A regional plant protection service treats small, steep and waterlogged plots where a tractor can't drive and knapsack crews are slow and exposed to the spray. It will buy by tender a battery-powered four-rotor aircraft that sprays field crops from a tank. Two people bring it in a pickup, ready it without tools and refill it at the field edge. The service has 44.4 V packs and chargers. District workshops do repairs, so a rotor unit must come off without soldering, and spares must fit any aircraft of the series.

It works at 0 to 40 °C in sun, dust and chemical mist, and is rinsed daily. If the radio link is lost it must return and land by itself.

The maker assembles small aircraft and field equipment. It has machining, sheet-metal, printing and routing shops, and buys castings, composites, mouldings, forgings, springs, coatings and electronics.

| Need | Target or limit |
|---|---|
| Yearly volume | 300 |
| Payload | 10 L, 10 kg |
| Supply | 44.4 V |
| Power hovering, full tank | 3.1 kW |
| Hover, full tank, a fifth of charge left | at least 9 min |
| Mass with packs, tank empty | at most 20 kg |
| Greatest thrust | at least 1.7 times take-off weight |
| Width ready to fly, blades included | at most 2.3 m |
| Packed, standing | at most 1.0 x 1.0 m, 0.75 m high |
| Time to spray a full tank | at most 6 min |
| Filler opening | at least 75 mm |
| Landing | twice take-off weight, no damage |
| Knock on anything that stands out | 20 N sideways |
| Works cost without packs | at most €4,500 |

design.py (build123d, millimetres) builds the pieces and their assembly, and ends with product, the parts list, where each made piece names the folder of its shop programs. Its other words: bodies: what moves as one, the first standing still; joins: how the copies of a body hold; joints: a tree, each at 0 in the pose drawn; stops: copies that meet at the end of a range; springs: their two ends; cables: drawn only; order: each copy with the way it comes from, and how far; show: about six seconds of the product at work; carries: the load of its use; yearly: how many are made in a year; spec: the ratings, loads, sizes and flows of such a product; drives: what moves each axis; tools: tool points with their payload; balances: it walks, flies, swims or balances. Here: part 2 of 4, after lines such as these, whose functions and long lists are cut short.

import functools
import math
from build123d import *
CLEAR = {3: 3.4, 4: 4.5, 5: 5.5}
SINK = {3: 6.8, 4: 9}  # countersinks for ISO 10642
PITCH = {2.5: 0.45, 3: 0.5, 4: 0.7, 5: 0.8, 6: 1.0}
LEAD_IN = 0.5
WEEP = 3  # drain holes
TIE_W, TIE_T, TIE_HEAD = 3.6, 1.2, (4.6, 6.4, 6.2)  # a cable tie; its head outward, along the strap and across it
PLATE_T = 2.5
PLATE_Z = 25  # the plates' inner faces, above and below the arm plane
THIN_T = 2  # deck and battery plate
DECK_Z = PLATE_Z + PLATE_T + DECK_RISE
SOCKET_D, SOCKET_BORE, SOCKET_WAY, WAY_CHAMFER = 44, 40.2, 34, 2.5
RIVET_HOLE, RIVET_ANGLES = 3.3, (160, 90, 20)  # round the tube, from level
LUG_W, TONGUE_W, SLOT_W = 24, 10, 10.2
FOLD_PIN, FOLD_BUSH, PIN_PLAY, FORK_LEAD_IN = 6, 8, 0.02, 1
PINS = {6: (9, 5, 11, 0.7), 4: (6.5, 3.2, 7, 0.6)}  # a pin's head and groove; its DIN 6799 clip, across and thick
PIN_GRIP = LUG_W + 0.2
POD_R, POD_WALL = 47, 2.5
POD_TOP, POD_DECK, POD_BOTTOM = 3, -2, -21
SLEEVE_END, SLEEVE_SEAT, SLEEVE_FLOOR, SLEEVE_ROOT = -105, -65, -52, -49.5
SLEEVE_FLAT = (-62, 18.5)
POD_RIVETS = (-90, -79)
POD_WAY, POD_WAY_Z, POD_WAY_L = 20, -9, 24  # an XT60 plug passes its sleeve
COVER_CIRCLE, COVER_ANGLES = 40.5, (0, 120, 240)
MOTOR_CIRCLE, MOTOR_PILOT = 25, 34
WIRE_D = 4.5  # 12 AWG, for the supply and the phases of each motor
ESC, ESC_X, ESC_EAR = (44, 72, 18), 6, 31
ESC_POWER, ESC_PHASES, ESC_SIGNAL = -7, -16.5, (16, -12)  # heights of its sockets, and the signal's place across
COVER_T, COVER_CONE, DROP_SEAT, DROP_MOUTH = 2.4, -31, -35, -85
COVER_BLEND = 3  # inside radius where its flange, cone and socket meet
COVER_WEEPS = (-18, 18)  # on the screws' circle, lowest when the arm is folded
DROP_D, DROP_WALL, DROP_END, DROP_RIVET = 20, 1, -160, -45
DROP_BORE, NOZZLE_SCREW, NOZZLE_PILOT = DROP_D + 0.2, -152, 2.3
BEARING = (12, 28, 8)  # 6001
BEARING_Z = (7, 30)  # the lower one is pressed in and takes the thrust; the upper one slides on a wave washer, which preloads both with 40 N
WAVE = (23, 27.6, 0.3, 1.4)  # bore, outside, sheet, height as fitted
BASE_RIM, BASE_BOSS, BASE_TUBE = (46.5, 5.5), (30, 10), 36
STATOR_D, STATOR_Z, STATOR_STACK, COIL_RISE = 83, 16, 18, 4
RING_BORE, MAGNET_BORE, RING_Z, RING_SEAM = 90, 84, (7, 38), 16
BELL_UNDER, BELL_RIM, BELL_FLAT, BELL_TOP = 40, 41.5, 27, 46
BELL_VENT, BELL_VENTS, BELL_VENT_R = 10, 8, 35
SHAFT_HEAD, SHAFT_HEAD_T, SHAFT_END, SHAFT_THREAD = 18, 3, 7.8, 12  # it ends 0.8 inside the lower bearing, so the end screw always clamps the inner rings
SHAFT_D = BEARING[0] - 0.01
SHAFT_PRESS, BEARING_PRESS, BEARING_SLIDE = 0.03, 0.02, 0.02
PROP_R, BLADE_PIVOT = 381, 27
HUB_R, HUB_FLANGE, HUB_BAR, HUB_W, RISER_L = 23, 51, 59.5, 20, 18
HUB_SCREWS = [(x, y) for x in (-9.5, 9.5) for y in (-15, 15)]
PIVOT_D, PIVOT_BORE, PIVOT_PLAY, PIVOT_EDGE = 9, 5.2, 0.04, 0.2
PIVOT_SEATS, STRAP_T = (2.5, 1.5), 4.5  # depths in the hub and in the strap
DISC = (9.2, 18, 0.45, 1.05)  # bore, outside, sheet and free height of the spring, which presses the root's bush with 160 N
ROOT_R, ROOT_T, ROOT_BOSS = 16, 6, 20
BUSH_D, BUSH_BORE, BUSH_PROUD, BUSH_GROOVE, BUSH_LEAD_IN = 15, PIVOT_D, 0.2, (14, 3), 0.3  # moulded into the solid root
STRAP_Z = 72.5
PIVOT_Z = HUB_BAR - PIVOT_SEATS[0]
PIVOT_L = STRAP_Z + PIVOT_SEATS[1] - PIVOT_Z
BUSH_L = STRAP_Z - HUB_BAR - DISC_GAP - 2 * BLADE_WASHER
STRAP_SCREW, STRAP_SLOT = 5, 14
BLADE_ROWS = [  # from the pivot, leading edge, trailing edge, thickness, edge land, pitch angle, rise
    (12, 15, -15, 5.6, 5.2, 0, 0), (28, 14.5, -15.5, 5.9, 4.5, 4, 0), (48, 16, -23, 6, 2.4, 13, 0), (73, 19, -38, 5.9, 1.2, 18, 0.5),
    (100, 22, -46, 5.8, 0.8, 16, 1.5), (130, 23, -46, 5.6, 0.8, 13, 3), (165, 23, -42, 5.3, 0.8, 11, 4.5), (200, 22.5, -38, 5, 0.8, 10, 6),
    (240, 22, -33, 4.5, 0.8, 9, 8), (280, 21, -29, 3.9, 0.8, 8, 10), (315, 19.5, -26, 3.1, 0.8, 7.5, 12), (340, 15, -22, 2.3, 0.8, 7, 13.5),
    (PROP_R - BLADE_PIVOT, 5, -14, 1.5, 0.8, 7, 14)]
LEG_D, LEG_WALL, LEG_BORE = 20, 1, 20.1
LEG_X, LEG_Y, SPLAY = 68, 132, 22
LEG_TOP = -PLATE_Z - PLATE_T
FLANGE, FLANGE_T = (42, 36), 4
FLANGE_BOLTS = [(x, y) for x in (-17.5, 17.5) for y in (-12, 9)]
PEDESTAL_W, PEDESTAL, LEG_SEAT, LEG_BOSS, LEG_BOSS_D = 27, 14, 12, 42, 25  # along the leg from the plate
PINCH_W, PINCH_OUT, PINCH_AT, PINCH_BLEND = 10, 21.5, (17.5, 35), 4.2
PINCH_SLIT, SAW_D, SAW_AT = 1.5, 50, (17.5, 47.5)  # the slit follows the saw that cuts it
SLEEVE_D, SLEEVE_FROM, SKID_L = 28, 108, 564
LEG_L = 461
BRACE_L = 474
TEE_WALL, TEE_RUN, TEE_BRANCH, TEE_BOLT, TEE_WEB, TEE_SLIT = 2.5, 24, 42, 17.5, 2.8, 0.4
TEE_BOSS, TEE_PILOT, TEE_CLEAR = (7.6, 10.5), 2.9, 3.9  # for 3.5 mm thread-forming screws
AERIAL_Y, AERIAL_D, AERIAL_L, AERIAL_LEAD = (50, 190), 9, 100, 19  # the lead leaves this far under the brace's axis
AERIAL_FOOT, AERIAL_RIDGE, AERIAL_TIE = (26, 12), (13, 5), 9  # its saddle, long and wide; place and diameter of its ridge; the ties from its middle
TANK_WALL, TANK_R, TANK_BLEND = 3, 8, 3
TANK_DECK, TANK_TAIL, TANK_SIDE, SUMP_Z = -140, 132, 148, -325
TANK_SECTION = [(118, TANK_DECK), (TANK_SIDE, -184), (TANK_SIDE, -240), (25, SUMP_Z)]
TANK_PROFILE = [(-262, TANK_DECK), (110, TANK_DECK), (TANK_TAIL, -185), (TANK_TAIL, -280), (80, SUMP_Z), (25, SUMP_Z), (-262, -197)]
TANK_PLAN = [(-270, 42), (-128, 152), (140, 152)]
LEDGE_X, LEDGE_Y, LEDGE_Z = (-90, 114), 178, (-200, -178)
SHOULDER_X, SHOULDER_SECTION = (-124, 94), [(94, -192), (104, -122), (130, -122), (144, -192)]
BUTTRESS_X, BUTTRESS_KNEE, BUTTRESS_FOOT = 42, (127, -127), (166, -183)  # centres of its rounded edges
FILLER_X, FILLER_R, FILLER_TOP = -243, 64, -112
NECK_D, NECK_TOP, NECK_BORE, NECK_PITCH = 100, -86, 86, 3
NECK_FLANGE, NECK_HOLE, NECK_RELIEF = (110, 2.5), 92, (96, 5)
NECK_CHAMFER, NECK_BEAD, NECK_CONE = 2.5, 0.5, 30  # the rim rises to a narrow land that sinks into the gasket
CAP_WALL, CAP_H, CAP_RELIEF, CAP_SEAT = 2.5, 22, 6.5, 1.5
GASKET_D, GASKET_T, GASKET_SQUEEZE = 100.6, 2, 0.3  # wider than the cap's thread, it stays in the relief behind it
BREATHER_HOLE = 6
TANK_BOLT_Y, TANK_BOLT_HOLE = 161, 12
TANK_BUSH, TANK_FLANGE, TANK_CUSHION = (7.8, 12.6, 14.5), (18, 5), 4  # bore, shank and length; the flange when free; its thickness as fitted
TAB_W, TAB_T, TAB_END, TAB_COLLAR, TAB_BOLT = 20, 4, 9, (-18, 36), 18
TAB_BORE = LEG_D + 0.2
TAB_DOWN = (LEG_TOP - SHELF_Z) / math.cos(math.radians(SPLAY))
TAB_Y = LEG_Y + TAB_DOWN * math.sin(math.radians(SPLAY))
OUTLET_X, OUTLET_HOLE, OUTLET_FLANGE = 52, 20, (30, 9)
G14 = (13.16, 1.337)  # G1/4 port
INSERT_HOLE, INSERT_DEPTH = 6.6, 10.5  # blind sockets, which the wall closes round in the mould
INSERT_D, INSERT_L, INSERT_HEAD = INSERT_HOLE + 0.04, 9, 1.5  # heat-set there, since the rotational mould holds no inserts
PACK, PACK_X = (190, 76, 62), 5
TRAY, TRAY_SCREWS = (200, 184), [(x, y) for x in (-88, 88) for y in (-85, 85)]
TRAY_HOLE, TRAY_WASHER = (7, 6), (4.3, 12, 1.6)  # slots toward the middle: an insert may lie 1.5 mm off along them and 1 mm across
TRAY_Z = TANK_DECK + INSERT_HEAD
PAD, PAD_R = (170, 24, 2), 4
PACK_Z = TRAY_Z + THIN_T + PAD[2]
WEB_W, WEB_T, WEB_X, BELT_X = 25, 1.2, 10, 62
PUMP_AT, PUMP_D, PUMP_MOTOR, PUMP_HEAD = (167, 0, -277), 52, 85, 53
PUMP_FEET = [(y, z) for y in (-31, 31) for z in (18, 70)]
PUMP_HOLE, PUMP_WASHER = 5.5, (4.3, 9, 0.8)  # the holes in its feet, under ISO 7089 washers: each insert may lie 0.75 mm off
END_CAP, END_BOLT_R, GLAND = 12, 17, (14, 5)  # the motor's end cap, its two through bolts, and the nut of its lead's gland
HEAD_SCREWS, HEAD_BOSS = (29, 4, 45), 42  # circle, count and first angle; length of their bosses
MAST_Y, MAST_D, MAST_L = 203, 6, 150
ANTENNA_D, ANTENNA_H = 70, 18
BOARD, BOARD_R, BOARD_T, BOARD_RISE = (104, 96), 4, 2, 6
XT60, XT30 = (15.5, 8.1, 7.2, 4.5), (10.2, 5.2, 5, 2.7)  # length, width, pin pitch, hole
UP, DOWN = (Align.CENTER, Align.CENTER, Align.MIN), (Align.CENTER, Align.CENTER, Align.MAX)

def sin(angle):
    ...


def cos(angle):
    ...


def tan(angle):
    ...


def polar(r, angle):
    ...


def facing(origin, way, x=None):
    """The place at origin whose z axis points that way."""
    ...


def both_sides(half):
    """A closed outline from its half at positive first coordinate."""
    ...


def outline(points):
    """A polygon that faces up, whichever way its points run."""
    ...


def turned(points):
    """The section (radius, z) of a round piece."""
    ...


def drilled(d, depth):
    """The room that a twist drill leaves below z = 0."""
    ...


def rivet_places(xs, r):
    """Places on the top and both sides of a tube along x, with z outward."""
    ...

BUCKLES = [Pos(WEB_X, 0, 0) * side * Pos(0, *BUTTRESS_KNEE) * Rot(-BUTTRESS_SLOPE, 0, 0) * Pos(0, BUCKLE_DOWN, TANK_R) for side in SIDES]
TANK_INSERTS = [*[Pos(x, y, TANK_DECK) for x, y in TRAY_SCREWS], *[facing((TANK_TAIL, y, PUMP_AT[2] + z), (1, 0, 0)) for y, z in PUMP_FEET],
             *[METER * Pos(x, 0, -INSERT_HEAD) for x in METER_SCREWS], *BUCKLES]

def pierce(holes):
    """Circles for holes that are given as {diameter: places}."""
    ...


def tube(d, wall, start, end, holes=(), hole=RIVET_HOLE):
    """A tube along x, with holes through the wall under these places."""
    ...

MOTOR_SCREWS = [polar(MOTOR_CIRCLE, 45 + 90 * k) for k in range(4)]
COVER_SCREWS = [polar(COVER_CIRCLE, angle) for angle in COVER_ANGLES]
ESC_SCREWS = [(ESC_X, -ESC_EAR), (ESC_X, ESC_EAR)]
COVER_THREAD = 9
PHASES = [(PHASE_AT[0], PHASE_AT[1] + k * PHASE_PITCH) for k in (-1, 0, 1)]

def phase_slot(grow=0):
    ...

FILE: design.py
def make_motor_pod():
    r, inside = SOCKET_BORE / 2, POD_R - POD_WALL
    with BuildPart() as pod:
        with BuildSketch(Plane.XY.offset(POD_BOTTOM)) as plan:
            Circle(POD_R)
            with Locations((SLEEVE_ROOT, 0)):
                Rectangle(POD_R, SOCKET_D, align=(Align.MIN, Align.CENTER))
            fillet(plan.vertices().filter_by(lambda v: SLEEVE_ROOT + 1 < v.X < 0), 6.5)
        extrude(amount=POD_TOP - POD_BOTTOM)
        with Locations(facing((SLEEVE_END, 0, 0), (1, 0, 0))):
            Cylinder(SOCKET_D / 2, SLEEVE_ROOT - SLEEVE_END, align=UP)
        with Locations((SLEEVE_FLAT[0], 0, SLEEVE_FLAT[1])):
            Box(POD_R, SOCKET_D, 10, align=(Align.MIN, Align.CENTER, Align.MIN), mode=Mode.SUBTRACT)
        with BuildSketch(Plane.XY.offset(POD_BOTTOM)) as room:
            Circle(inside)
            for angle in COVER_ANGLES:  # bosses for the cover
                with Locations(polar(COVER_CIRCLE + 5, angle)):
                    SlotCenterToCenter(10, 7, rotation=angle, mode=Mode.SUBTRACT)
            fillet(room.vertices().filter_by(lambda v: abs(Vector(v).length - inside) < 0.01), 3.2)
        extrude(amount=POD_DECK - POD_BOTTOM, mode=Mode.SUBTRACT)
        revolve(outline([(SLEEVE_END, 0), (SLEEVE_END, r + LEAD_IN), (SLEEVE_END + LEAD_IN, r), (SLEEVE_SEAT, r), (SLEEVE_SEAT, SOCKET_WAY / 2),
                         (SLEEVE_FLOOR, SOCKET_WAY / 2), (SLEEVE_FLOOR, 0)]), Axis.X, mode=Mode.SUBTRACT)
        add(facing((SLEEVE_SEAT, 0, POD_WAY_Z), (-1, 0, 0)) * drilled(POD_WAY, POD_WAY_L), mode=Mode.SUBTRACT)  # leads and hose
        with BuildSketch(Plane.XY.offset(POD_DECK)):
            add([*pierce({MOTOR_PILOT: [(0, 0)], 3: ESC_SCREWS}), phase_slot()])
        extrude(amount=POD_TOP - POD_DECK, mode=Mode.SUBTRACT)
        with Locations(*[facing((x, y, POD_DECK), (0, 0, -1)) for x, y in MOTOR_SCREWS]):
            CounterSinkHole(CLEAR[4] / 2, SINK[4] / 2, POD_TOP - POD_DECK, 90)
        with Locations(*[facing((x, y, POD_BOTTOM), (0, 0, -1)) for x, y in COVER_SCREWS]):
            Cylinder(3 / 2, COVER_THREAD, align=DOWN, mode=Mode.SUBTRACT)
            add(drilled(2.5, COVER_THREAD + 2), mode=Mode.SUBTRACT)
        with Locations(*rivet_places(POD_RIVETS, SOCKET_D / 2)):
            Cylinder(RIVET_HOLE / 2, 8, mode=Mode.SUBTRACT)
    return pod.part


def drop_socket_r(z):
    """Outside radius of the cover's socket at that height."""
    return DROP_D / 2 + 2 + (z - DROP_MOUTH) * tan(0.8)


def pod_cover_moulding():
    r, z, t, flat = DROP_BORE / 2, POD_BOTTOM, COVER_T, COVER_CIRCLE - 5.5
    hollows, crests = [(flat, z - t), (17, COVER_CONE), (drop_socket_r(-36), -36), (r + 1.2, DROP_SEAT + t)], [(15.6, COVER_CONE + 2.2), (flat - 0.5, z)]
    with BuildPart(mode=Mode.PRIVATE) as cover:
        with BuildSketch(Plane.XZ) as section:
            add(outline([(POD_R, z), (POD_R - 0.1, z - 1.2), (POD_R - 1.3, z - t), *hollows[:3], (drop_socket_r(DROP_MOUTH), DROP_MOUTH), (r + LEAD_IN, DROP_MOUTH),
                         (r - 0.1, DROP_MOUTH + LEAD_IN + 0.1), (r - 0.6, DROP_SEAT), (r - 2, DROP_SEAT), (r - 1.9, DROP_SEAT + t), hollows[3], *crests]))
            for corners, radius in ((hollows, COVER_BLEND), (crests, COVER_BLEND + t)):
                fillet([section.vertices().sort_by_distance(corner)[0] for corner in corners], radius)
        revolve(axis=Axis.Z)
        with BuildSketch(Plane.XY.offset(z)):  # a lip between the pod's bosses locates it
            Circle(POD_R - POD_WALL - 0.2)
            Circle(POD_R - POD_WALL - 1.7, mode=Mode.SUBTRACT)
            with PolarLocations(COVER_CIRCLE, 3, COVER_ANGLES[0]):
                Rectangle(12, 17, mode=Mode.SUBTRACT)
        extrude(amount=1.5)
        with Locations(*[(x, y, z) for x, y in COVER_SCREWS]):
            Cylinder(CLEAR[3] / 2, 4 * t, mode=Mode.SUBTRACT)
        with Locations(*[(*polar(COVER_CIRCLE, angle), z) for angle in COVER_WEEPS]):
            Cylinder(WEEP / 2, 4 * t, mode=Mode.SUBTRACT)
    return cover.part


def make_pod_cover():
    with BuildPart() as cover:
        add(pod_cover_moulding())
        with Locations(facing((0, 0, DROP_MOUTH), (0, 0, -1))):
            add(drilled(DROP_BORE, DROP_SEAT - DROP_MOUTH), mode=Mode.SUBTRACT)
        with Locations(facing((0, 0, DROP_RIVET), (0, 1, 0))):
            Cylinder(RIVET_HOLE / 2, 2 * DROP_D, mode=Mode.SUBTRACT)
    return cover.part


BASE_TOP = BEARING_Z[1] + BEARING[2]
BASE_LAND = 24  # bore between the bearings


def make_stator_base():
    seat, land, pilot, tube_r, c = (BEARING[1] - BEARING_PRESS) / 2, BASE_LAND / 2, MOTOR_PILOT / 2 - 0.03, BASE_TUBE / 2 - 0.02, LEAD_IN
    (rim, rim_z), (boss, boss_z), low = BASE_RIM, BASE_BOSS, BEARING_Z[0] + BEARING[2]
    slide, floor = (BEARING[1] + BEARING_SLIDE) / 2, BEARING_Z[1] - WAVE[3]
    with BuildPart() as base:
        revolve(turned([(seat + c, 0), (pilot - c, 0), (pilot, c), (pilot, POD_TOP), (rim, POD_TOP), (rim, rim_z), (boss, rim_z), (boss, boss_z), (tube_r + 2, boss_z),
                        (tube_r + 2, STATOR_Z), (tube_r, STATOR_Z), (tube_r, BASE_TOP - c), (tube_r - c, BASE_TOP), (slide + c, BASE_TOP), (slide, BASE_TOP - c),
                        (slide, floor), (land, floor), (land, low), (seat, low), (seat, c)]), Axis.Z)
        with BuildSketch():
            add([*pierce({4: MOTOR_SCREWS}), phase_slot()])
        extrude(amount=boss_z, mode=Mode.SUBTRACT)
    return base.part


BELL_SPIGOT = (RING_BORE / 2 - 0.03, 42.5, 35)  # outside, inside, lower end
BELL_BOSS = 8.2


def make_bell():
    bore, (out, inside, low), seat = (SHAFT_D - SHAFT_PRESS) / 2, BELL_SPIGOT, RING_Z[1]
    with BuildPart() as bell:
        revolve(turned([(bore, BASE_TOP), (BELL_BOSS, BASE_TOP), (BELL_BOSS, BELL_UNDER), (inside, BELL_UNDER), (inside, low), (out - LEAD_IN, low), (out, low + LEAD_IN), (out, seat),
                        (POD_R, seat), (POD_R, BELL_RIM), (BELL_FLAT, BELL_TOP), (bore + LEAD_IN, BELL_TOP), (bore, BELL_TOP - LEAD_IN)]), Axis.Z)
        with BuildSketch(Plane.XY.offset(BELL_UNDER)):
            with PolarLocations(BELL_VENT_R, BELL_VENTS, 180 / BELL_VENTS):
                Circle(BELL_VENT / 2)
            with Locations(*HUB_SCREWS):
                Circle(4 / 2)
        extrude(amount=BELL_TOP - BELL_UNDER, mode=Mode.SUBTRACT)
    return bell.part


def make_rotor_shaft():
    r, head, top, c = SHAFT_D / 2, SHAFT_HEAD / 2 - 0.03, BELL_TOP + SHAFT_HEAD_T, LEAD_IN
    with BuildPart() as shaft:
        revolve(turned([(0, SHAFT_END), (r - c, SHAFT_END), (r, SHAFT_END + c), (r, BELL_TOP), (head, BELL_TOP), (head, top - c), (head - c, top), (0, top)]), Axis.Z)
        with Locations(facing((0, 0, SHAFT_END), (0, 0, -1))):
            Cylinder(5 / 2, SHAFT_THREAD, align=DOWN, mode=Mode.SUBTRACT)
            add(drilled(4.2, SHAFT_THREAD + 3), mode=Mode.SUBTRACT)
    return shaft.part


SPACER_TUBE = (15, 1.4, BEARING_Z[1] - BEARING_Z[0] - BEARING[2])  # outside, wall, length


def make_bearing_spacer():
    d, wall, long = SPACER_TUBE
    with BuildPart() as spacer:
        with BuildSketch():
            Circle(d / 2)
            Circle(d / 2 - wall, mode=Mode.SUBTRACT)
        extrude(amount=long)
    return spacer.part


HUB_THREAD, HUB_RECESS = 9, SHAFT_HEAD_T + 0.5


def make_propeller_hub():
    with BuildPart() as hub:
        with BuildSketch(Plane.XY.offset(BELL_TOP)):
            Circle(HUB_R)
            turn = math.degrees(math.acos((HUB_R - HUB_W / 2) / BLADE_PIVOT))
            (ax, ay), (bx, by) = polar(HUB_R, turn), polar(HUB_W / 2, turn)
            add(outline(both_sides([(ax, ay), (BLADE_PIVOT + bx, by), (BLADE_PIVOT + bx, -by), (ax, -ay)])))
        extrude(amount=HUB_FLANGE - BELL_TOP)
        with BuildSketch(Plane.XY.offset(BELL_TOP)):
            SlotCenterToCenter(2 * BLADE_PIVOT, HUB_W)
        extrude(amount=HUB_BAR - BELL_TOP)
        with BuildSketch(Plane.XY.offset(HUB_BAR)):
            Rectangle(RISER_L, HUB_W)  # carries the strap, and stops the folding blades
        extrude(amount=STRAP_Z - HUB_BAR)
        with BuildSketch(Plane.XY.offset(BELL_TOP)):
            add(pierce({CLEAR[4]: HUB_SCREWS, 5: [(-BLADE_PIVOT, 0), (BLADE_PIVOT, 0)]}))
        extrude(amount=HUB_BAR - BELL_TOP, mode=Mode.SUBTRACT)
        with Locations((-BLADE_PIVOT, 0, PIVOT_Z), (BLADE_PIVOT, 0, PIVOT_Z)):
            Cylinder(PIVOT_D / 2, PIVOT_SEATS[0], align=UP, mode=Mode.SUBTRACT)
        r, z = SHAFT_HEAD / 2, BELL_TOP
        revolve(turned([(0, z), (r + LEAD_IN, z), (r, z + LEAD_IN), (r, z + HUB_RECESS), (0, z + HUB_RECESS)]), Axis.Z, mode=Mode.SUBTRACT)
        with Locations((-STRAP_SCREW, 0, STRAP_Z), (STRAP_SCREW, 0, STRAP_Z)):
            Cylinder(3 / 2, HUB_THREAD, align=DOWN, mode=Mode.SUBTRACT)
            add(drilled(2.5, HUB_THREAD + 2), mode=Mode.SUBTRACT)
    return hub.part


def make_propeller_strap():
    with BuildPart() as strap:
        with BuildSketch():
            SlotCenterToCenter(2 * BLADE_PIVOT, HUB_W)
            with GridLocations(2 * BLADE_PIVOT, 0, 2, 1):
                Circle(PIVOT_BORE / 2, mode=Mode.SUBTRACT)
            with GridLocations(2 * STRAP_SLOT, 0, 2, 1):
                SlotOverall(10, 7, rotation=90, mode=Mode.SUBTRACT)
        extrude(amount=STRAP_T)
        with GridLocations(2 * BLADE_PIVOT, 0, 2, 1):
            Cylinder(PIVOT_D / 2, PIVOT_SEATS[1], align=UP, mode=Mode.SUBTRACT)
        with Locations((-STRAP_SCREW, 0, STRAP_T), (STRAP_SCREW, 0, STRAP_T)):
            CounterSinkHole(CLEAR[3] / 2, SINK[3] / 2, STRAP_T, 90)
    return strap.part


def make_pivot_sleeve():
    with BuildPart() as sleeve:
        with BuildSketch():
            Circle((PIVOT_D - PIVOT_PLAY) / 2)
        extrude(amount=PIVOT_L)
        chamfer(sleeve.edges().filter_by(GeomType.CIRCLE), PIVOT_EDGE)
        Cylinder(PIVOT_BORE / 2, PIVOT_L, align=UP, mode=Mode.SUBTRACT)
    return sleeve.part


BLADE_STEPS = [0, 0.1, 0.22, 0.38, 0.56, 0.78, 1]  # the splines' parameters at the points of a section


def camber_line(row, hand):
    """Points along the middle of a blade section from its leading edge, each with the half thickness there."""
    x, lead, trail, thick, land, angle, rise = row
    points = []
    for f in (0, 0.04, 0.14, 0.3, 0.5, 0.75, 1):
        y = lead + (trail - lead) * f
        camber = 0.16 * (lead - trail) * f * (1 - f) * min(angle / 6, 1)
        points.append((Vector(x, hand * y, rise + y * tan(angle) + camber), (land + (thick - land) * 3.5 * math.sqrt(f) * (1 - f) ** 2) / 2))
    return points


def bush_outside():
    """Half the section of a blade's bush, from its lower end up; the groove keys it in the root."""
    r, end, (waist, wide) = BUSH_D / 2, BUSH_L / 2, BUSH_GROOVE
    return [(r, -end), (r, -wide / 2), (waist / 2, -wide / 2), (waist / 2, wide / 2), (r, wide / 2), (r, end)]


def make_blade_bush():
    bore, end = BUSH_BORE / 2, BUSH_L / 2
    with BuildPart() as bush:
        revolve(turned([(bore, -end), *bush_outside(), (bore + BUSH_LEAD_IN, end), (bore, end - BUSH_LEAD_IN)]), Axis.Z)
    return bush.part


def blade(hand, bushed=True):
    """hand 1 turns anticlockwise, seen from above. Blades are paired by weight, and each rotor is balanced with its pair."""
    sections = []
    for row in BLADE_ROWS:
        upper, lower = ([p + Vector(0, 0, side * h) for p, h in camber_line(row, hand)] for side in (1, -1))
        sections.append(Face(Wire([Edge.make_spline(upper, parameters=BLADE_STEPS), Edge.make_line(upper[-1], lower[-1]),
                                   Edge.make_spline(lower, parameters=BLADE_STEPS), Edge.make_line(lower[0], upper[0])])))
    with BuildPart() as piece:
        with BuildSketch():
            Circle(ROOT_R)
            Rectangle(16, 2 * ROOT_R, align=(Align.MIN, Align.CENTER))
        extrude(amount=ROOT_T / 2, both=True, taper=1)
        with BuildSketch():
            Circle(ROOT_BOSS / 2)
        extrude(amount=BUSH_L / 2 - BUSH_PROUD, both=True, taper=2)
        loft(sections)
        if bushed:
            revolve(turned([(0, -BUSH_L / 2), *bush_outside(), (0, BUSH_L / 2)]), Axis.Z, mode=Mode.SUBTRACT)
    return piece.part


def make_blade_ccw():
    return blade(1)


def make_blade_cw():
    return blade(-1)


# ---------------------------------------------------------------- landing gear

def make_leg_socket():
    """Hangs under the bottom plate, y outboard."""
    leg, r = Plane(Rot(SPLAY, 0, 0)), LEG_BORE / 2
    with BuildPart() as socket:
        with BuildSketch():
            Rectangle(PEDESTAL_W, FLANGE[1])
        extrude(amount=-LEG_BOSS)
        split(bisect_by=leg.offset(-PEDESTAL), keep=Keep.TOP)
        with BuildSketch():
            RectangleRounded(*FLANGE, 3.5)
            with Locations(*FLANGE_BOLTS):
                Circle(CLEAR[3] / 2, mode=Mode.SUBTRACT)
        extrude(amount=-FLANGE_T)
        with BuildSketch(leg.offset(-PEDESTAL)) as boss:
            Circle(LEG_BOSS_D / 2)
            Rectangle(PINCH_W, PINCH_OUT, align=(Align.CENTER, Align.MAX))
            fillet(boss.vertices().filter_by(lambda v: -PINCH_OUT + 1 < v.Y < -1), PINCH_BLEND)
        extrude(amount=PEDESTAL - LEG_BOSS)
        revolve(leg * turned([(0, -LEG_SEAT), (r, -LEG_SEAT), (r, LEAD_IN - LEG_BOSS), (r + LEAD_IN, -LEG_BOSS), (0, -LEG_BOSS)]), Axis(leg.origin, leg.z_dir), mode=Mode.SUBTRACT)
        with Locations(leg.location * facing((0, -SAW_AT[0], -SAW_AT[1]), (1, 0, 0))):
            Cylinder(SAW_D / 2, PINCH_SLIT, mode=Mode.SUBTRACT)
        with Locations(leg.location * facing((0, -PINCH_AT[0], -PINCH_AT[1]), (1, 0, 0))):
            Cylinder(CLEAR[3] / 2, 2 * PINCH_W, mode=Mode.SUBTRACT)
    return socket.part


LEG_HOLES = [facing((TAB_DOWN - TAB_BOLT, side * LEG_D / 2, 0), (0, side, 0)) for side in (-1, 1)]


def make_leg():
    return tube(LEG_D, LEG_WALL, LEG_SEAT, LEG_SEAT + LEG_L, LEG_HOLES, CLEAR[3])


def make_skid():
    return tube(LEG_D, LEG_WALL, -SKID_L / 2, SKID_L / 2)


def make_brace():
    return tube(LEG_D, LEG_WALL, -BRACE_L / 2, BRACE_L / 2)


def make_skid_sleeve():
    return tube(SLEEVE_D, (SLEEVE_D - LEG_D) / 2, SLEEVE_FROM, SKID_L / 2)


def tee_bolts(angle):
    """Screw places in the two crotches of a tee whose branch leaves its run, the x axis, at that angle."""
    return [((TEE_BOLT * cos(angle) + side * TEE_BOLT) / sin(angle), TEE_BOLT) for side in (-1, 1)]


def tee_bores(angle, r, run, branch):
    """The two tubes of a tee, as one solid."""
    with BuildPart(mode=Mode.PRIVATE) as bores:
        with Locations(facing((TEE_BOLT / tan(angle) / 2, 0, 0), (1, 0, 0), (0, 0, -1))):
            Cylinder(r, 2 * run)
        with Locations(facing((0, 0, 0), (*polar(1, angle), 0), (0, 0, -1))):
            Cylinder(r - 0.01, branch, align=UP)
    return bores.part


def tee_half(angle):
    """Half of a split tee, with its joint face toward z = 0. Each half takes one screw's head and the other's thread."""
    r, middle = LEG_D / 2, TEE_BOLT / tan(angle) / 2
    shell, bores = tee_bores(angle, r + TEE_WALL, TEE_RUN + 1, TEE_BRANCH + 1), tee_bores(angle, r, TEE_RUN + 2, TEE_BRANCH + 2)
    left, right = tee_bolts(angle)
    neck = [Vector(*polar(TEE_BRANCH - 6, angle)) + Vector(*polar(r + 1, angle + turn)) for turn in (-90, 90)]
    with BuildPart() as half:
        add(shell)
        with BuildSketch() as web:
            add(outline([(middle - TEE_RUN + 2, r), (middle + TEE_RUN - 2, r), (right[0] + 5.5, right[1] + 2.5), *[(p.X, p.Y) for p in neck], (left[0] - 5.5, left[1] + 2.5)]))
            fillet(web.vertices().filter_by(lambda v: abs(v.Y - TEE_BOLT - 2.5) < 0.01), 4)
        extrude(amount=TEE_SLIT + TEE_WEB)
        with BuildSketch(), Locations(left):
            Circle(TEE_BOSS[0] / 2)
        extrude(amount=TEE_BOSS[1], taper=1)
        for origin, way in (((middle - TEE_RUN, 0), 180), ((middle + TEE_RUN, 0), 0), (polar(TEE_BRANCH, angle), angle)):  # ends, with their draft
            with Locations(facing((*origin, 0), (*polar(1, way), tan(1.5)), (*polar(1, way + 90), 0))):
                Box(2 * (r + TEE_WALL) + 0.2, 30, 5, align=UP, mode=Mode.SUBTRACT)
        add(bores, mode=Mode.SUBTRACT)
        for place, d in ((left, TEE_PILOT), (right, TEE_CLEAR)):
            with Locations(place):
                Cylinder(d / 2, TEE_BOSS[1], align=UP, mode=Mode.SUBTRACT)
        split(bisect_by=Plane.XY.offset(TEE_SLIT), keep=Keep.TOP)
    return half.part


def make_skid_tee():
    return tee_half(90)


def make_brace_tee_left():
    return tee_half(90 + SPLAY)


def make_brace_tee_right():
    return tee_half(90 - SPLAY)


def clamp_core():
    """The tapered core of a tank clamp's bore, along z."""
    low, high = TAB_COLLAR
    return revolve(turned([(0, low - 1), (TAB_BORE / 2 - 0.7, low - 1), (TAB_BORE / 2 - 0.1, high + 1), (TAB_BORE / 2 + 0.3, high + 41), (0, high + 41)]), Axis.Z, mode=Mode.PRIVATE)


def tank_clamp_moulding():
    """A collar on the leg with a shelf for the tank's rubber bush; its origin is on the leg's axis, level with the shelf, y outboard."""
    leg, r, (low, high), bolt = Plane(Rot(SPLAY, 0, 0)), LEG_D / 2 + TEE_WALL, TAB_COLLAR, TANK_BOLT_Y - TAB_Y
    with BuildPart(mode=Mode.PRIVATE) as clamp:
        with Locations(leg.location):
            Cylinder(r, 3 * high)
        with BuildSketch(Plane.YZ):
            with Locations(Rot(0, 0, SPLAY) * Pos(0, (low + high) / 2)):
                Rectangle(4 * r, high - low)
        extrude(amount=2 * r, both=True, taper=1.5, mode=Mode.INTERSECT)
        with BuildSketch(Plane.YZ):
            add(outline([(0, 0), (bolt - TAB_END, 0), (bolt - TAB_END, -TAB_T), (0, -TAB_T)]))
        extrude(amount=TAB_W / 2, both=True, taper=0.6)
        with BuildSketch(Plane.YZ):
            add(outline([(0, -1), (bolt + 7, -1), (bolt + 7, -TAB_T - 0.5), (-6, low - 2), (0, low + 4)]))
        extrude(amount=1.5, both=True)
        add(leg.location * clamp_core(), mode=Mode.SUBTRACT)
        with Locations(leg.location * facing((0, 0, TAB_BOLT), (1, 0, 0))):
            Cylinder(CLEAR[3] / 2, 4 * r, mode=Mode.SUBTRACT)
    return clamp.part


def make_tank_clamp():
    with BuildPart() as clamp:
        add(tank_clamp_moulding())
        Cylinder(TAB_BORE / 2, 4 * TAB_COLLAR[1], rotation=(SPLAY, 0, 0), mode=Mode.SUBTRACT)
        with Locations((0, TANK_BOLT_Y - TAB_Y, 0)):
            Cylinder(CLEAR[5] / 2, 4 * TAB_T, mode=Mode.SUBTRACT)
    return clamp.part


# ---------------------------------------------------------------- tank

def rounded_block(section, profile, wall, plan=None, inset=TANK_R):
    """What the views along x, y and z have in common, with round edges, less a wall all round."""
    with BuildPart(mode=Mode.PRIVATE) as block:
        for plane, points, mode in ((Plane.YZ, section, Mode.ADD), (Plane.XZ, profile, Mode.INTERSECT), (Plane.XY, plan, Mode.INTERSECT)):
            if points:
                with BuildSketch(plane):
                    add(outline(points))
                    if inset:
                        offset(amount=-inset, kind=Kind.INTERSECTION)
                extrude(amount=400, both=True, mode=mode)
        offset(amount=TANK_R - wall, kind=Kind.ARC)
    return block.part


def creases(solid):
    """The edges at which two faces meet at an angle."""
    normals = {}
    for face in solid.faces():
        for edge in face.edges():
            normals.setdefault(edge, []).append(face.normal_at(edge @ 0.5))
    return [edge for edge, sides in normals.items() if sides[0].get_angle(sides[-1]) > 2.5]


def insert_room(wall):
    """An insert's socket, with that wall round it."""
    with BuildPart(mode=Mode.PRIVATE) as room:
        Cylinder(INSERT_HOLE / 2 + wall, INSERT_DEPTH + wall, align=DOWN)
        fillet(room.edges().group_by(Axis.Z)[0], 1 + wall)
    return room.part


@functools.cache
def tank_body(wall):
    """The tank as a solid, shrunk by wall from its outside."""
    span = lambda x0, x1, lean=0: [(x0, -210), (x1, -210), (x1 - lean, -110), (x0 + lean, -110)]
    belly = rounded_block(both_sides(TANK_SECTION), TANK_PROFILE, wall, [*TANK_PLAN, *[(x, -y) for x, y in reversed(TANK_PLAN)]])
    ledge = rounded_block(both_sides([(LEDGE_Y, z) for z in LEDGE_Z]), span(*LEDGE_X), wall)
    shoulder = rounded_block(SHOULDER_SECTION, span(*SHOULDER_X, 12), wall)
    buttress = rounded_block([BUTTRESS_KNEE, BUTTRESS_FOOT, (BUTTRESS_KNEE[0] - 12, BUTTRESS_FOOT[1]), (BUTTRESS_KNEE[0] - 12, BUTTRESS_KNEE[1] - 6)],
                             span(TANK_R - BUTTRESS_X, BUTTRESS_X - TANK_R, 6), wall, inset=0)
    with BuildSketch(Plane.XZ) as filler:
        add(outline(both_sides([(FILLER_R, FILLER_TOP), (FILLER_R + 1, -168), (24, -200)])))
        fillet(filler.vertices(), TANK_R)
        if wall:
            offset(amount=-wall)
        split(bisect_by=Plane.YZ)
    with BuildPart(mode=Mode.PRIVATE) as body:
        add([belly, ledge])
        for part in (shoulder, buttress):
            add(part)
            add(mirror(part, Plane.XZ, mode=Mode.PRIVATE))
        revolve(Pos(FILLER_X, 0, 0) * filler.sketch, Axis((FILLER_X, 0, 0), (0, 0, 1)))
        fillet(creases(body.part), TANK_BLEND + wall)
        with Locations((0, 0, sum(LEDGE_Z) / 2)), GridLocations(2 * LEG_X, 2 * TANK_BOLT_Y, 2, 2):
            Cylinder(TANK_BOLT_HOLE / 2 + wall, 30, mode=Mode.SUBTRACT)  # moulded right through the ledge, so that they stay dry
        with Locations(*TANK_INSERTS):
            add(insert_room(wall), mode=Mode.SUBTRACT)
    return body.part


def make_tank():
    outside, inside = tank_body(0), tank_body(TANK_WALL)
    with BuildPart() as tank:
        add(outside)
        add(inside, mode=Mode.SUBTRACT)
        with Locations((FILLER_X, 0, FILLER_TOP)):
            Cylinder(NECK_HOLE / 2, 4 * TANK_WALL, mode=Mode.SUBTRACT)
        with Locations((OUTLET_X, 0, SUMP_Z)):
            Cylinder(OUTLET_HOLE / 2, 4 * TANK_WALL, mode=Mode.SUBTRACT)
    return tank.part


NECK_H = NECK_TOP - FILLER_TOP


def make_filler_neck():
    """Spin-welded into the top of the tank, with an M100 x 3 thread."""
    (flange, t), (relief, wide), r, bore, spigot = NECK_FLANGE, NECK_RELIEF, NECK_D / 2, NECK_BORE / 2, NECK_HOLE / 2
    land = r - NECK_CHAMFER - NECK_BEAD
    with BuildPart() as neck:
        revolve(turned([(bore, -TANK_WALL), (spigot - LEAD_IN, -TANK_WALL), (spigot, LEAD_IN - TANK_WALL), (spigot, 0), (flange / 2, 0), (flange / 2, t), (relief / 2, t),
                        (relief / 2, t + wide), (r, t + wide), (r, NECK_H - NECK_CHAMFER), (land + NECK_BEAD, NECK_H), (land, NECK_H),
                        (bore, NECK_H - (land - bore) * tan(NECK_CONE))]), Axis.Z)
    return neck.part


def filler_cap(bore):
    """Its origin is the middle of its roof, inside. bore: the skirt's inside, from the gasket's seat down."""
    r, t, low = NECK_D / 2, CAP_WALL, CAP_WALL - CAP_H
    with BuildPart() as cap:
        revolve(turned([(BREATHER_HOLE / 2, 0), (NECK_BORE / 2, 0), (NECK_BORE / 2 + CAP_SEAT, -CAP_SEAT), *bore, (r + t + 0.4, low), (r + t, t - 1.5), (r + t - 1.5, t), (BREATHER_HOLE / 2, t)]), Axis.Z)
        with BuildSketch(Plane.XY.offset(low)):
            with PolarLocations(r + t + 1.2, 16):
                RectangleRounded(6.4, 3.6, 1)
        extrude(amount=CAP_H - 3, taper=1)
    return cap.part

def make_filler_cap():
    r = NECK_D / 2
    return filler_cap([(r + 0.1, -CAP_SEAT), (r + 0.1, -CAP_RELIEF), (r, -CAP_RELIEF), (r, CAP_WALL - CAP_H)])


def make_cap_gasket():
    with BuildPart() as gasket:
        with BuildSketch():
            Circle(GASKET_D / 2)
            Circle(NECK_BORE / 2, mode=Mode.SUBTRACT)
        extrude(amount=GASKET_T)
    return gasket.part


def make_outlet_boss():
    """Spin-welded into the sump, with a G1/4 port."""
    (d, t), r, port = OUTLET_FLANGE, OUTLET_HOLE / 2, G14[0] / 2
    with BuildPart() as boss:
        revolve(turned([(port, -t), (d / 2 - 1, -t), (d / 2, 1 - t), (d / 2, 0), (r, 0), (r, TANK_WALL - LEAD_IN), (r - LEAD_IN, TANK_WALL), (port, TANK_WALL)]), Axis.Z)
    return boss.part


TRAY_SLOT = (BELT_X - PACK_X, PACK[1] + 2)


def make_battery_plate():
    with BuildPart() as plate:
        with BuildSketch():
            RectangleRounded(*TRAY, 8)
            for side in (-1, 1):
                with Locations((0, side * 13)), GridLocations(22, 0, 7, 1):
                    SlotOverall(22, 8, rotation=side * 55, mode=Mode.SUBTRACT)
                with Locations((0, side * 62)), GridLocations(22, 0, 7, 1):
                    SlotOverall(20, 8, rotation=side * 55, mode=Mode.SUBTRACT)
                with Locations((BELT_X, side * TRAY_SLOT[1])):
                    SlotOverall(WEB_W + 8, 7, mode=Mode.SUBTRACT)
            for x, y in TRAY_SCREWS:
                with Locations((x, y)):
                    SlotOverall(*TRAY_HOLE, rotation=math.degrees(math.atan2(y, x)), mode=Mode.SUBTRACT)
        extrude(amount=THIN_T)
    return plate.part


def make_battery_pad():
    with BuildPart() as pad:
        with BuildSketch():
            RectangleRounded(*PAD[:2], PAD_R)
        extrude(amount=PAD[2])
    return pad.part


# ---------------------------------------------------------------- standard parts

def screw(d, length, head, key, socket):
    """A screw whose head has that section, with a hexagon socket."""
    tip = 0.7 * PITCH[d]
    with BuildPart() as piece:
        revolve(turned([(0, -length), (d / 2 - tip, -length), (d / 2, tip - length), *head, (0, head[-1][1])]), Axis.Z)
        with BuildSketch(Plane.XY.offset(head[-1][1])):
            RegularPolygon(key / 2, 6, major_radius=False)
        extrude(amount=-socket, mode=Mode.SUBTRACT)
    return piece.part


def cap_screw(d, length):
    r, key = {3: (2.75, 2.5), 4: (3.5, 3), 5: (4.25, 4)}[d]
    return screw(d, length, [(d / 2, 0), (r, 0), (r, 0.9 * d), (r - 0.1 * d, d)], key, 0.55 * d)


def button_screw(d, length):
    r, high, key = 0.95 * d, 0.55 * d, {3: 2, 4: 2.5, 5: 3}[d]
    return screw(d, length, [(d / 2, 0), (r, 0), (r, 0.15 * high), (0.9 * r, 0.42 * high), (0.7 * r, 0.76 * high), (0.42 * r, high)], key, 0.6 * high)


def sunk_screw(d, length):
    r = 1.12 * d
    return screw(d, length, [(d / 2, d / 2 - r), (r, 0)], {3: 2, 4: 2.5}[d], 0.4 * d)


def set_screw(d, length):
    return screw(d, length, [(d / 2, 0)], d / 2, 0.4 * length)


def tapping_screw(d, length):
    """With a pan head and a cross recess."""
    r, high = 0.945 * d, 0.83 * d
    with BuildPart() as piece:
        revolve(turned([(0, -length), (d / 10, -length), (d / 2, 0.8 * d - length), (d / 2, 0), (r, 0), (r, 0.48 * d), (0.63 * d, high), (0, high)]), Axis.Z)
        with Locations((0, 0, high)), PolarLocations(0, 2, angular_range=180):
            Box(d, 0.8, 0.45 * d, align=DOWN, mode=Mode.SUBTRACT)
    return piece.part


def lock_nut(d):
    flats, body, high = {3: (5.5, 2.4, 4), 4: (7, 3.2, 5), 5: (8, 4.7, 6.2)}[d]
    with BuildPart() as nut:
        with BuildSketch():
            RegularPolygon(flats / 2, 6, major_radius=False)
        extrude(amount=body)
        with Locations((0, 0, body)):
            Cone(0.47 * flats, 0.4 * flats, high - body, align=UP)
        Cylinder(d / 2, 3 * high, mode=Mode.SUBTRACT)
    return nut.part


def round_part(section):
    with BuildPart() as piece:
        revolve(turned(section), Axis.Z)
    return piece.part


def ring(bore, d, high):
    return round_part([(bore / 2, 0), (d / 2, 0), (d / 2, high), (bore / 2, high)])


def hinge_pin(d):
    """With a head on z = 0, and a groove for its clip behind the tapered tip."""
    (head, groove, _, clip), r = PINS[d], (d - PIN_PLAY) / 2
    past = -PIN_GRIP - clip - 0.05
    return round_part([(0, past - 2), (r - 0.6, past - 2), (r, past - 0.8), (r, past), (groove / 2, past), (groove / 2, -PIN_GRIP), (r, -PIN_GRIP), (r, 0),
                       (head / 2, 0), (head / 2, 1.1), (head / 2 - 0.4, 1.5), (0, 1.5)])


def pin_clip(d):
    """Open toward +x."""
    _, groove, across, thick = PINS[d]
    with BuildPart() as clip:
        with BuildSketch():
            Circle(across / 2)
            Circle(groove / 2, mode=Mode.SUBTRACT)
            Rectangle(across, 0.82 * groove, align=(Align.MIN, Align.CENTER), mode=Mode.SUBTRACT)
        extrude(amount=thick)
    return clip.part


def make_fold_bush():
    bore, r, c = FOLD_PIN / 2 + 0.01, FOLD_BUSH / 2, 0.3
    return round_part([(bore + c, 0), (r - c, 0), (r, 2 * c), (r, TONGUE_W - 2 * c), (r - c, TONGUE_W), (bore + c, TONGUE_W), (bore, TONGUE_W - c), (bore, c)])


def make_wave_washer():
    bore, d, sheet, high = WAVE
    wave = lambda r: Edge.make_spline([(*polar(r, a), (high - sheet) * (1 + cos(3 * a)) / 2) for a in range(0, 360, 10)], periodic=True)
    with BuildPart() as washer:
        extrude(Face.make_surface_from_curves(wave(bore / 2), wave(d / 2)), amount=sheet, dir=(0, 0, 1))
    return washer.part


def blind_rivet(grip):
    return round_part([(0, 0.4), (1, 0.4), (1, 1.3), (2.2, 1.05), (3.35, 0.45), (3.35, 0), (1.6, 0), (1.6, -grip), (2.3, -grip - 1.3), (1.7, -grip - 3.2), (0, -grip - 3.2)])


def make_clinch_nut():
    return round_part([(1.5, -0.9), (2.1, -0.9), (2.1, 0), (3.15, 0), (3.15, 1.5), (1.5, 1.5)])


def make_tank_insert():
    """Closed at its inner end; what it holds bears on its flange. It is drawn at the root of its 7 mm knurl, which melts into the socket"""
    r, end = INSERT_D / 2, -INSERT_L
    return round_part([(0, end), (r - 1, end), (r, end + 1), (r, 0), (5, 0), (5, INSERT_HEAD), (2, INSERT_HEAD), (2, end + 1), (0, end + 1)])


def grommet(hole, ways):
    """Its skin grips the lines (x, y, diameter) that pass it; its lower lip is tapered, to be pushed through the plate."""
    r, t = hole / 2, PLATE_T
    with BuildPart() as piece:
        revolve(turned([(0, 2), (r + 1.7, 2), (r + 2.5, 1), (r + 2.5, 0), (r, 0), (r, -t), (r + 1.2, -t), (r + 1.2, -t - 0.6), (r - 0.5, -t - 2), (0, -t - 2)]), Axis.Z)
        for x, y, d in ways:
            with Locations((x, y)):
                Cylinder(d / 2, 4 * t, mode=Mode.SUBTRACT)
    return piece.part


def make_lead_bush():
    with BuildPart() as bush:
        for grow, high in ((0.7, -1), (0.15, 8)):
            with BuildSketch():
                add(phase_slot(grow))
                add(pierce({WIRE_D: PHASES}), mode=Mode.SUBTRACT)
            extrude(amount=high)
    return bush.part


def make_disc_spring():
    """As it is when free, standing on its inner edge."""
    bore, d, sheet, free = DISC
    return round_part([(bore / 2, 0), (d / 2, free - sheet), (d / 2, free), (bore / 2, sheet)])


def make_tank_bush():
    """As it is when free, hanging from its flange's outer face."""
    (bore, shank, long), (d, thick) = TANK_BUSH, TANK_FLANGE
    return round_part([(bore / 2 + LEAD_IN, 0), (d / 2, 0), (d / 2, -thick), (shank / 2, -thick), (shank / 2, 1.5 - long), (shank / 2 - 0.8, -long), (bore / 2, -long), (bore / 2, -LEAD_IN)])


def taut_loop(d, beside, grow=0):
    """The outline of a band round a tube of diameter d and round what lies beside it toward +x (place, diameter)."""
    with BuildSketch(mode=Mode.PRIVATE) as loop:
        Circle(d / 2 + grow)
        if beside:
            at, small = beside
            turn = math.degrees(math.acos((d - small) / 2 / at))
            (ax, ay), (bx, by) = polar(d / 2 + grow, turn), polar(small / 2 + grow, turn)
            add(outline([(ax, ay), (at + bx, by), (at + bx, -by), (ax, -ay)]))
            with Locations((at, 0)):
                Circle(small / 2 + grow)
    return loop.sketch


def cable_tie(d, beside=None):
    """Drawn tight, with its tail cut off."""
    with BuildPart() as tie:
        extrude(taut_loop(d, beside, TIE_T), amount=TIE_W / 2, both=True)
        with Locations((-(d + TIE_HEAD[0]) / 2 - 0.2, 0)):
            Box(*TIE_HEAD)
        extrude(taut_loop(d, beside), amount=TIE_W, both=True, mode=Mode.SUBTRACT)
    return tie.part


def make_breather():
    """Its slit lets air in as the tank empties and out as it warms, and keeps splashes in."""
    r, t = BREATHER_HOLE / 2 + 0.2, CAP_WALL
    return round_part([(0, -5), (r - 1.5, -5), (r + 0.6, -0.6), (r + 0.6, 0), (r, 0), (r, t), (r + 2, t), (r + 1.5, t + 1.5), (1, t + 1.5), (1, -3.5), (0, -4.5)])


def make_lead_tie():
    """Drawn tight round two battery leads over their grommet, so that a pull does not reach the board."""
    with BuildPart() as tie:
        with BuildSketch():
            with Locations((LEAD_D / 2 + 2.8, 0)):
                Rectangle(5.6, 8)
            SlotCenterToCenter(LEAD_PITCH, LEAD_D + 2.6, rotation=90)
            SlotCenterToCenter(LEAD_PITCH, LEAD_D, rotation=90, mode=Mode.SUBTRACT)
        extrude(amount=4.8)
    return tie.part


def make_skid_plug():
    r = LEG_D / 2 - LEG_WALL + 0.2  # squeezed in the tube
    return round_part([(0, 5), (r - 3, 4.6), (r, 3), (LEG_D / 2, 1.5), (LEG_D / 2, 0), (r, 0), (r, -11), (r - 1, -12), (r - 2, -12), (r - 2, 2), (0, 2)])


def make_bearing_outer_ring():
    r, high = BEARING[1] / 2, BEARING[2]
    return round_part([(8.75, 0.3), (11.7, 0.3), (11.7, 0), (r, 0), (r, high), (11.7, high), (11.7, high - 0.3), (8.75, high - 0.3)])


# ---------------------------------------------------------------- bought units

def make_stator():
    """A stack of laminations with a coil on each of its 36 teeth."""
    r = STATOR_D / 2
    with BuildPart() as stator:
        with BuildSketch(Plane.XY.offset(STATOR_Z)):
            Circle(r)
            Circle(BASE_TUBE / 2, mode=Mode.SUBTRACT)
            with PolarLocations(r - 1, 36, 5):
                Rectangle(4, 1.6, mode=Mode.SUBTRACT)
            with PolarLocations(24, 6):
                Circle(3.5, mode=Mode.SUBTRACT)
        extrude(amount=STATOR_STACK)
        with BuildSketch(Plane.XY.offset(STATOR_Z - COIL_RISE)):
            with PolarLocations(r - 7.5, 36):
                Rectangle(9, 4.6)
        extrude(amount=STATOR_STACK + 2 * COIL_RISE)
    return stator.part


def make_magnet_ring():
    low, high = RING_Z
    with BuildPart() as rotor:
        seam = [(POD_R, RING_SEAM - 1), (POD_R - 0.5, RING_SEAM - 0.5), (POD_R - 0.5, RING_SEAM + 0.5), (POD_R, RING_SEAM + 1)]
        revolve(turned([(RING_BORE / 2, low), (POD_R - 0.5, low), (POD_R, low + 0.5), *seam, (POD_R, high), (RING_BORE / 2, high)]), Axis.Z)
        with BuildSketch(Plane.XY.offset(STATOR_Z)):
            with PolarLocations(MAGNET_BORE / 2, 40):
                Rectangle(3.3, 5.6, align=(Align.MIN, Align.CENTER))
        extrude(amount=STATOR_STACK)
    return rotor.part


ESC_FACE = ESC_X - ESC[0] / 2
ESC_PLUG = facing((ESC_FACE + XT60[1], 0, ESC_POWER), (-1, 0, 0), (0, -1, 0))  # minus toward +y
PHASE_PLUGS = [facing((ESC_FACE, y, ESC_PHASES), (-1, 0, 0)) for _, y in PHASES]
BULLET, BULLET_BOOT = (4, 12), (5.6, 3)  # across and long


def make_speed_controller():
    long, wide, high = ESC
    with BuildPart() as esc:
        with BuildSketch(Plane.XY.offset(POD_DECK)), Locations((ESC_X, 0)):
            RectangleRounded(long, wide, 8)
        extrude(amount=-high)
        with BuildSketch(Plane.XY.offset(POD_DECK - 3.5)), Locations((ESC_X, 0)), GridLocations(0, wide, 1, 2):
            SlotCenterToCenter(wide - 2 * ESC_EAR, 8, rotation=90)
        extrude(amount=-high, mode=Mode.SUBTRACT)
        with Locations(*ESC_SCREWS):
            Cylinder(CLEAR[3] / 2, high, align=DOWN, mode=Mode.SUBTRACT)
        extrude(ESC_PLUG * plug_outline(XT60, 0.8), amount=2 * XT60[1] - 1)
        with Locations(*PHASE_PLUGS):
            Cylinder(BULLET[0] / 2, BULLET[1] + 1, align=DOWN, mode=Mode.SUBTRACT)
        with Locations(facing((ESC_FACE, *ESC_SIGNAL), (-1, 0, 0), (0, -1, 0))):
            add(socket_room(SIGNAL), mode=Mode.SUBTRACT)
    return esc.part


def make_phase_plug():
    (d, long), (boot, out) = BULLET, BULLET_BOOT
    return round_part([(0, -long), (d / 2 - 0.6, -long), (d / 2, 1 - long), (d / 2, 0), (boot / 2, 0), (boot / 2, out), (0, out)])


SIGNAL, METER_WAYS, SUPPLY_WAYS = 4, 3, 6  # JST GH sockets, by their ways; all of them carry 5 V at most
SOCKET_UP, SOCKET_DEPTH, PLUG_BODY = 6, 4, 8
VH, MMCX = (8, 7), 3.6  # the pump's 10 A socket, wide and high; an aerial's coaxial one


def socket_outline(kind):
    """No kind takes another's plug: each has its own shape, or its key in its own place."""
    with BuildSketch(mode=Mode.PRIVATE) as mouth:
        if kind == XT30:
            add(plug_outline(XT30, 0.8))
        elif kind == MMCX:
            Circle(MMCX / 2)
        else:
            wide, high, key = (*VH, 0) if kind == VH else (2 + 1.25 * kind, 4.6, 1.25 * (kind - SIGNAL))
            Rectangle(wide, high)
            with Locations((key, high / 2)):
                Rectangle(2, 1.6)
    return mouth.sketch


def socket_room(kind):
    return extrude(socket_outline(kind), amount=SOCKET_DEPTH, dir=(0, 0, -1), mode=Mode.PRIVATE)


def module_plug(kind, back):
    """Its nose fills a module's socket; its body, of that outline, stands outside."""
    with BuildPart() as plug:
        add(socket_room(kind))
        extrude(back, amount=PLUG_BODY)
    return plug.part


def socket_place(size, heading, along):
    """On a module's face, with z outward."""
    return Rot(0, 0, heading) * facing((size[heading // 90 % 2] / 2, along, SOCKET_UP), (1, 0, 0), (0, 1, 0))


def module(size, sockets):
    """A cased unit on z = 0, with keyed sockets (heading of the face, place along it, kind)."""
    long, wide, high = size
    with BuildPart() as case:
        with BuildSketch():
            RectangleRounded(long, wide, 3)
        extrude(amount=high)
        chamfer(case.edges().group_by(Axis.Z)[-1], 1.2)
        for heading, along, kind in sockets:
            add(socket_place(size, heading, along) * socket_room(kind), mode=Mode.SUBTRACT)
    return case.part


TOP_FACE = PLATE_Z + PLATE_T
MODULES = {  # place, size, sockets
    "Flight controller": (Pos(0, 0, DECK_Z + THIN_T), (72, 48, 16), [*[(heading, along, SIGNAL) for heading in (0, 180) for along in (-9, 0, 9)], (90, 0, SIGNAL), (270, 0, SUPPLY_WAYS)]),
    "Power module": (Pos(0, -100, TOP_FACE), (52, 34, 14), [(90, 0, SUPPLY_WAYS), (90, 16, XT30)]),
    "Pump controller": (Pos(0, 100, TOP_FACE), (56, 36, 16), [(270, -18, XT30), (270, 0, SIGNAL), (270, 11, VH), (270, 22, METER_WAYS)]),
    "Bus hub": (Pos(-108, 0, TOP_FACE), (36, 48, 12), [(0, along, SIGNAL) for along in (-14, -5, 5, 14)]),
    "Radio receiver": (Pos(108, 0, TOP_FACE), (36, 28, 12), [(180, 0, SIGNAL), (90, -8, MMCX), (90, 8, MMCX)]),
    "Status lamp": (Pos(137, -28, LEG_TOP) * Rot(180, 0, 0), (20, 20, 11), [(180, 0, SIGNAL)]),
}


def socket_at(name, k):
    place, size, sockets = MODULES[name]
    return place * socket_place(size, *sockets[k][:2])


def make_aerial():
    """Its saddle lies on a tube along z, and the dipole points along x."""
    (long, wide), r = AERIAL_FOOT, AERIAL_D / 2
    with BuildPart() as aerial:
        extrude(taut_loop(LEG_D, AERIAL_RIDGE), amount=long / 2, both=True)
        Box(LEG_D, wide, long, align=(Align.MIN, Align.CENTER, Align.CENTER), mode=Mode.INTERSECT)
        revolve(outline([(0, 0), (0, r + 1), (AERIAL_LEAD + 5, r + 1), (AERIAL_LEAD + 7, r), (AERIAL_L + 8, r - 1), (AERIAL_L + 10, r - 2.5), (AERIAL_L + 10, 0)]), Axis.X)
        Cylinder(LEG_D / 2, long, mode=Mode.SUBTRACT)
    return aerial.part


def power_socket(kind):
    """Soldered upright into the board; the chamfered end keys it."""
    long, wide, pitch, hole = kind
    with BuildPart() as socket:
        for inset, high in ((0, wide), (0.8, 2 * wide - 1)):
            extrude(plug_outline(kind, inset), amount=high)
        with GridLocations(pitch, 0, 2, 1):
            Cylinder(hole / 2 - 0.1, BOARD_T + 1.5, align=DOWN)
    return socket.part


def plug_outline(kind, inset):
    a, b = kind[0] / 2 - inset, kind[1] / 2 - inset
    return outline([(a, -b), (a, b), (0.6 * b - a, b), (-a, 0.4 * b), (-a, -0.4 * b), (0.6 * b - a, -b)])


def power_plug(kind):
    wide = kind[1]
    with BuildPart() as plug:
        extrude(Pos(0, 0, wide) * plug_outline(kind, 0), amount=2 * wide)
        extrude(plug_outline(kind, 0.8), amount=2 * wide - 1, mode=Mode.SUBTRACT)
    return plug.part


LEAD_D, LEAD_PITCH, PLUG_L = 6.5, 8, 66


def make_battery_plug():
    """A mated pair of single-pole plugs, with their boots."""
    r = LEAD_D / 2
    return round_part([(0, 0), (r + 1, 0), (6.5, 14), (6.5, 31), (5.8, 31), (5.8, 33), (7, 33), (7, 52), (r + 1, PLUG_L), (0, PLUG_L)])


FUSE_L, FUSE_BOOT = 60, (36, 24, 28)  # the boot's width, height and length along the lead


def make_pack_fuse():
    """A fuse block bolted between the lugs of two leads, in its boot; one lead ends at z = 0, the other at the far end."""
    wide, high, long = FUSE_BOOT
    with BuildPart() as fuse:
        Cylinder(LEAD_D / 2 + 1.5, FUSE_L, align=UP)
        with BuildSketch(Plane.XY.offset((FUSE_L - long) / 2)):
            RectangleRounded(wide, high, 5)
        extrude(amount=long)
    return fuse.part


def make_battery():
    with BuildPart() as pack:
        Box(*PACK, align=UP)
        fillet(pack.edges().filter_by(Axis.X), TANK_R)
        chamfer(pack.faces().filter_by(Axis.X).edges(), 2)
    return pack.part


PACK_CORNER = (PACK[1] - TANK_R, PACK_Z + PACK[2] - TANK_R)


def make_battery_strap():
    """Runs from a buckle on each buttress over both packs."""
    with BuildPart() as strap:
        with BuildSketch(Plane.YZ):
            for grow, mode in ((TANK_R + WEB_T, Mode.ADD), (TANK_R, Mode.SUBTRACT)):
                add(offset(outline(both_sides([PACK_CORNER, BUTTRESS_KNEE, BUTTRESS_FOOT])), grow, mode=Mode.PRIVATE), mode=mode)
        extrude(amount=WEB_W / 2, both=True)
        with Locations(*[Pos(-WEB_X, 0, 0) * b * Pos(0, -9, 0) for b in BUCKLES]):
            Box(2 * WEB_W, 400, 400, align=(Align.CENTER, Align.MIN, Align.CENTER), mode=Mode.SUBTRACT)
        with Locations((0, 0, BUTTRESS_FOOT[1])):
            Box(2 * WEB_W, 400, 40, align=DOWN, mode=Mode.SUBTRACT)
    return strap.part


def make_strap_buckle():
    with BuildPart() as buckle:
        with BuildSketch(Plane.XY.offset(INSERT_HEAD)), Locations((0, -7)):
            RectangleRounded(WEB_W + 9, 34, 4)
        extrude(amount=7)
        with Locations((0, 0, INSERT_HEAD + 3)):
            Cylinder(4.5, 5, align=UP, mode=Mode.SUBTRACT)
            Cylinder(CLEAR[4] / 2, 10, mode=Mode.SUBTRACT)
        with Locations((0, -16, 0)):
            Box(WEB_W + 1, 5, 30, mode=Mode.SUBTRACT)
        with Locations((0, -7.5, 0)):
            Box(WEB_W + 1, 3, INSERT_HEAD, align=UP)  # the bar that the webbing runs round
    return buckle.part


def make_battery_belt():
    """A hook-and-loop belt round the packs and through the plate."""
    y, r = PACK[1], TANK_R
    with BuildPart() as belt:
        with BuildSketch(Plane.YZ):
            for grow, mode in ((WEB_T, Mode.ADD), (0, Mode.SUBTRACT)):
                with BuildSketch(mode=mode) as loop:
                    add(outline(both_sides([(y + grow, PACK_Z + PACK[2] + grow), (y + grow, TRAY_Z - grow)])))
                    fillet(loop.vertices().group_by(Axis.Y)[-1], r + grow)
        extrude(amount=WEB_W / 2, both=True)
    return belt.part


WRAP_DOWN, WRAP_OUT = 62, 16


def make_leg_wrap():
    """A hook-and-loop band that keeps a hose or leads on a leg."""
    with BuildPart() as wrap:
        with BuildSketch():
            with Locations((WRAP_OUT / 2, 0)):
                SlotCenterToCenter(WRAP_OUT, LEG_D + 2 * WEB_T)
                SlotCenterToCenter(WRAP_OUT, LEG_D, mode=Mode.SUBTRACT)
        extrude(amount=-38)
    return wrap.part


def make_antenna():
    r, h = ANTENNA_D / 2, ANTENNA_H
    with BuildPart() as puck:
        with BuildSketch(Plane.XZ):
            with BuildLine():
                Polyline((r - 13, h - 2), (r - 14, h - 0.6), (0, h), (0, 0), (r - 8, 0))
                Spline((r - 8, 0), (r, 0.45 * h), (r - 13, h - 2), tangents=((1, 0.1), (-1, 0.15)))
            make_face()
        revolve(axis=Axis.Z)
        with Locations((0, 0, 0.45 * h)):
            Torus(r, 0.5, mode=Mode.SUBTRACT)  # seam of the two shells
        with BuildSketch(Plane.YZ.offset(3 - r)), Locations((0, 0.45 * h)):
            SlotOverall(14, 5)
        extrude(amount=-4, mode=Mode.SUBTRACT)  # window of its lamp, toward the nose
    return puck.part


def make_mast_tie():
    """Holds the antenna's lead on the mast."""
    with BuildPart() as tie:
        with BuildSketch():
            with Locations((MAST_D / 2 + 2, 0)):
                Rectangle(3, 4.4)
            with Locations((-MAST_D / 4, 0)):
                SlotCenterToCenter(MAST_D / 2, MAST_D + 2)
                SlotCenterToCenter(MAST_D / 2, MAST_D, mode=Mode.SUBTRACT)
        extrude(amount=2.5)
    return tie.part


PUMP_FOOT = TANK_TAIL + INSERT_HEAD - PUMP_AT[0]


def make_pump_motor():
    r = PUMP_D / 2
    with BuildPart() as motor:
        seam = [(r, PUMP_MOTOR - END_CAP - 0.6), (r - 0.6, PUMP_MOTOR - END_CAP), (r, PUMP_MOTOR - END_CAP + 0.6)]
        revolve(turned([(0, 0), (r + 2, 0), (r + 2, 9), (r, 10), *seam, (r, PUMP_MOTOR - 5), (r - 4, PUMP_MOTOR), (6.5, PUMP_MOTOR), (6, PUMP_MOTOR + 10), (0, PUMP_MOTOR + 10)]), Axis.Z)
        with BuildSketch(Plane.XY.offset(PUMP_MOTOR + 3)):
            RegularPolygon(GLAND[0] / 2, 6, major_radius=False)
        extrude(amount=GLAND[1])
        with Locations((0, -END_BOLT_R, PUMP_MOTOR), (0, END_BOLT_R, PUMP_MOTOR)):
            add(button_screw(4, 4))
        with PolarLocations(*HEAD_SCREWS):
            Cylinder(5.5, 9, align=UP)
            Cylinder(4 / 2, 9, align=UP, mode=Mode.SUBTRACT)
        with BuildSketch(Plane.YZ.offset(PUMP_FOOT + 4)), Locations((0, 44)):
            RectangleRounded(70, 66, 6)
        extrude(amount=3)
        with Locations((PUMP_FOOT + 6, 0, 44)):
            Box(12, 36, 60, align=(Align.MIN, Align.CENTER, Align.CENTER))
        with Locations(*[facing((PUMP_FOOT, y, z), (1, 0, 0)) for y, z in PUMP_FEET]):
            Cylinder(7.5, 8, align=UP)  # rubber feet
            Cylinder(PUMP_HOLE / 2, 8, align=UP, mode=Mode.SUBTRACT)
        revolve(turned([(0, 0), (3.05, 0), (3.05, 12), (17.5, 12), (17.5, 70), (3.05, 70), (3.05, 80), (0, 80)]), Axis.Z, mode=Mode.SUBTRACT)
    return motor.part


def make_pump_rotor():
    """Armature, shaft and wobble cam."""
    with BuildPart() as rotor:
        revolve(turned([(0, -8), (3, -8), (3, 12.1), (6, 12.1), (6, 18), (17, 18), (17, 58), (8, 58), (8, 69.9), (3, 69.9), (3, 79), (0, 79)]), Axis.Z)
        with Locations(Pos(0, 0, -9) * Rot(4, 0, 0)):
            Cylinder(13, 7)
    return rotor.part
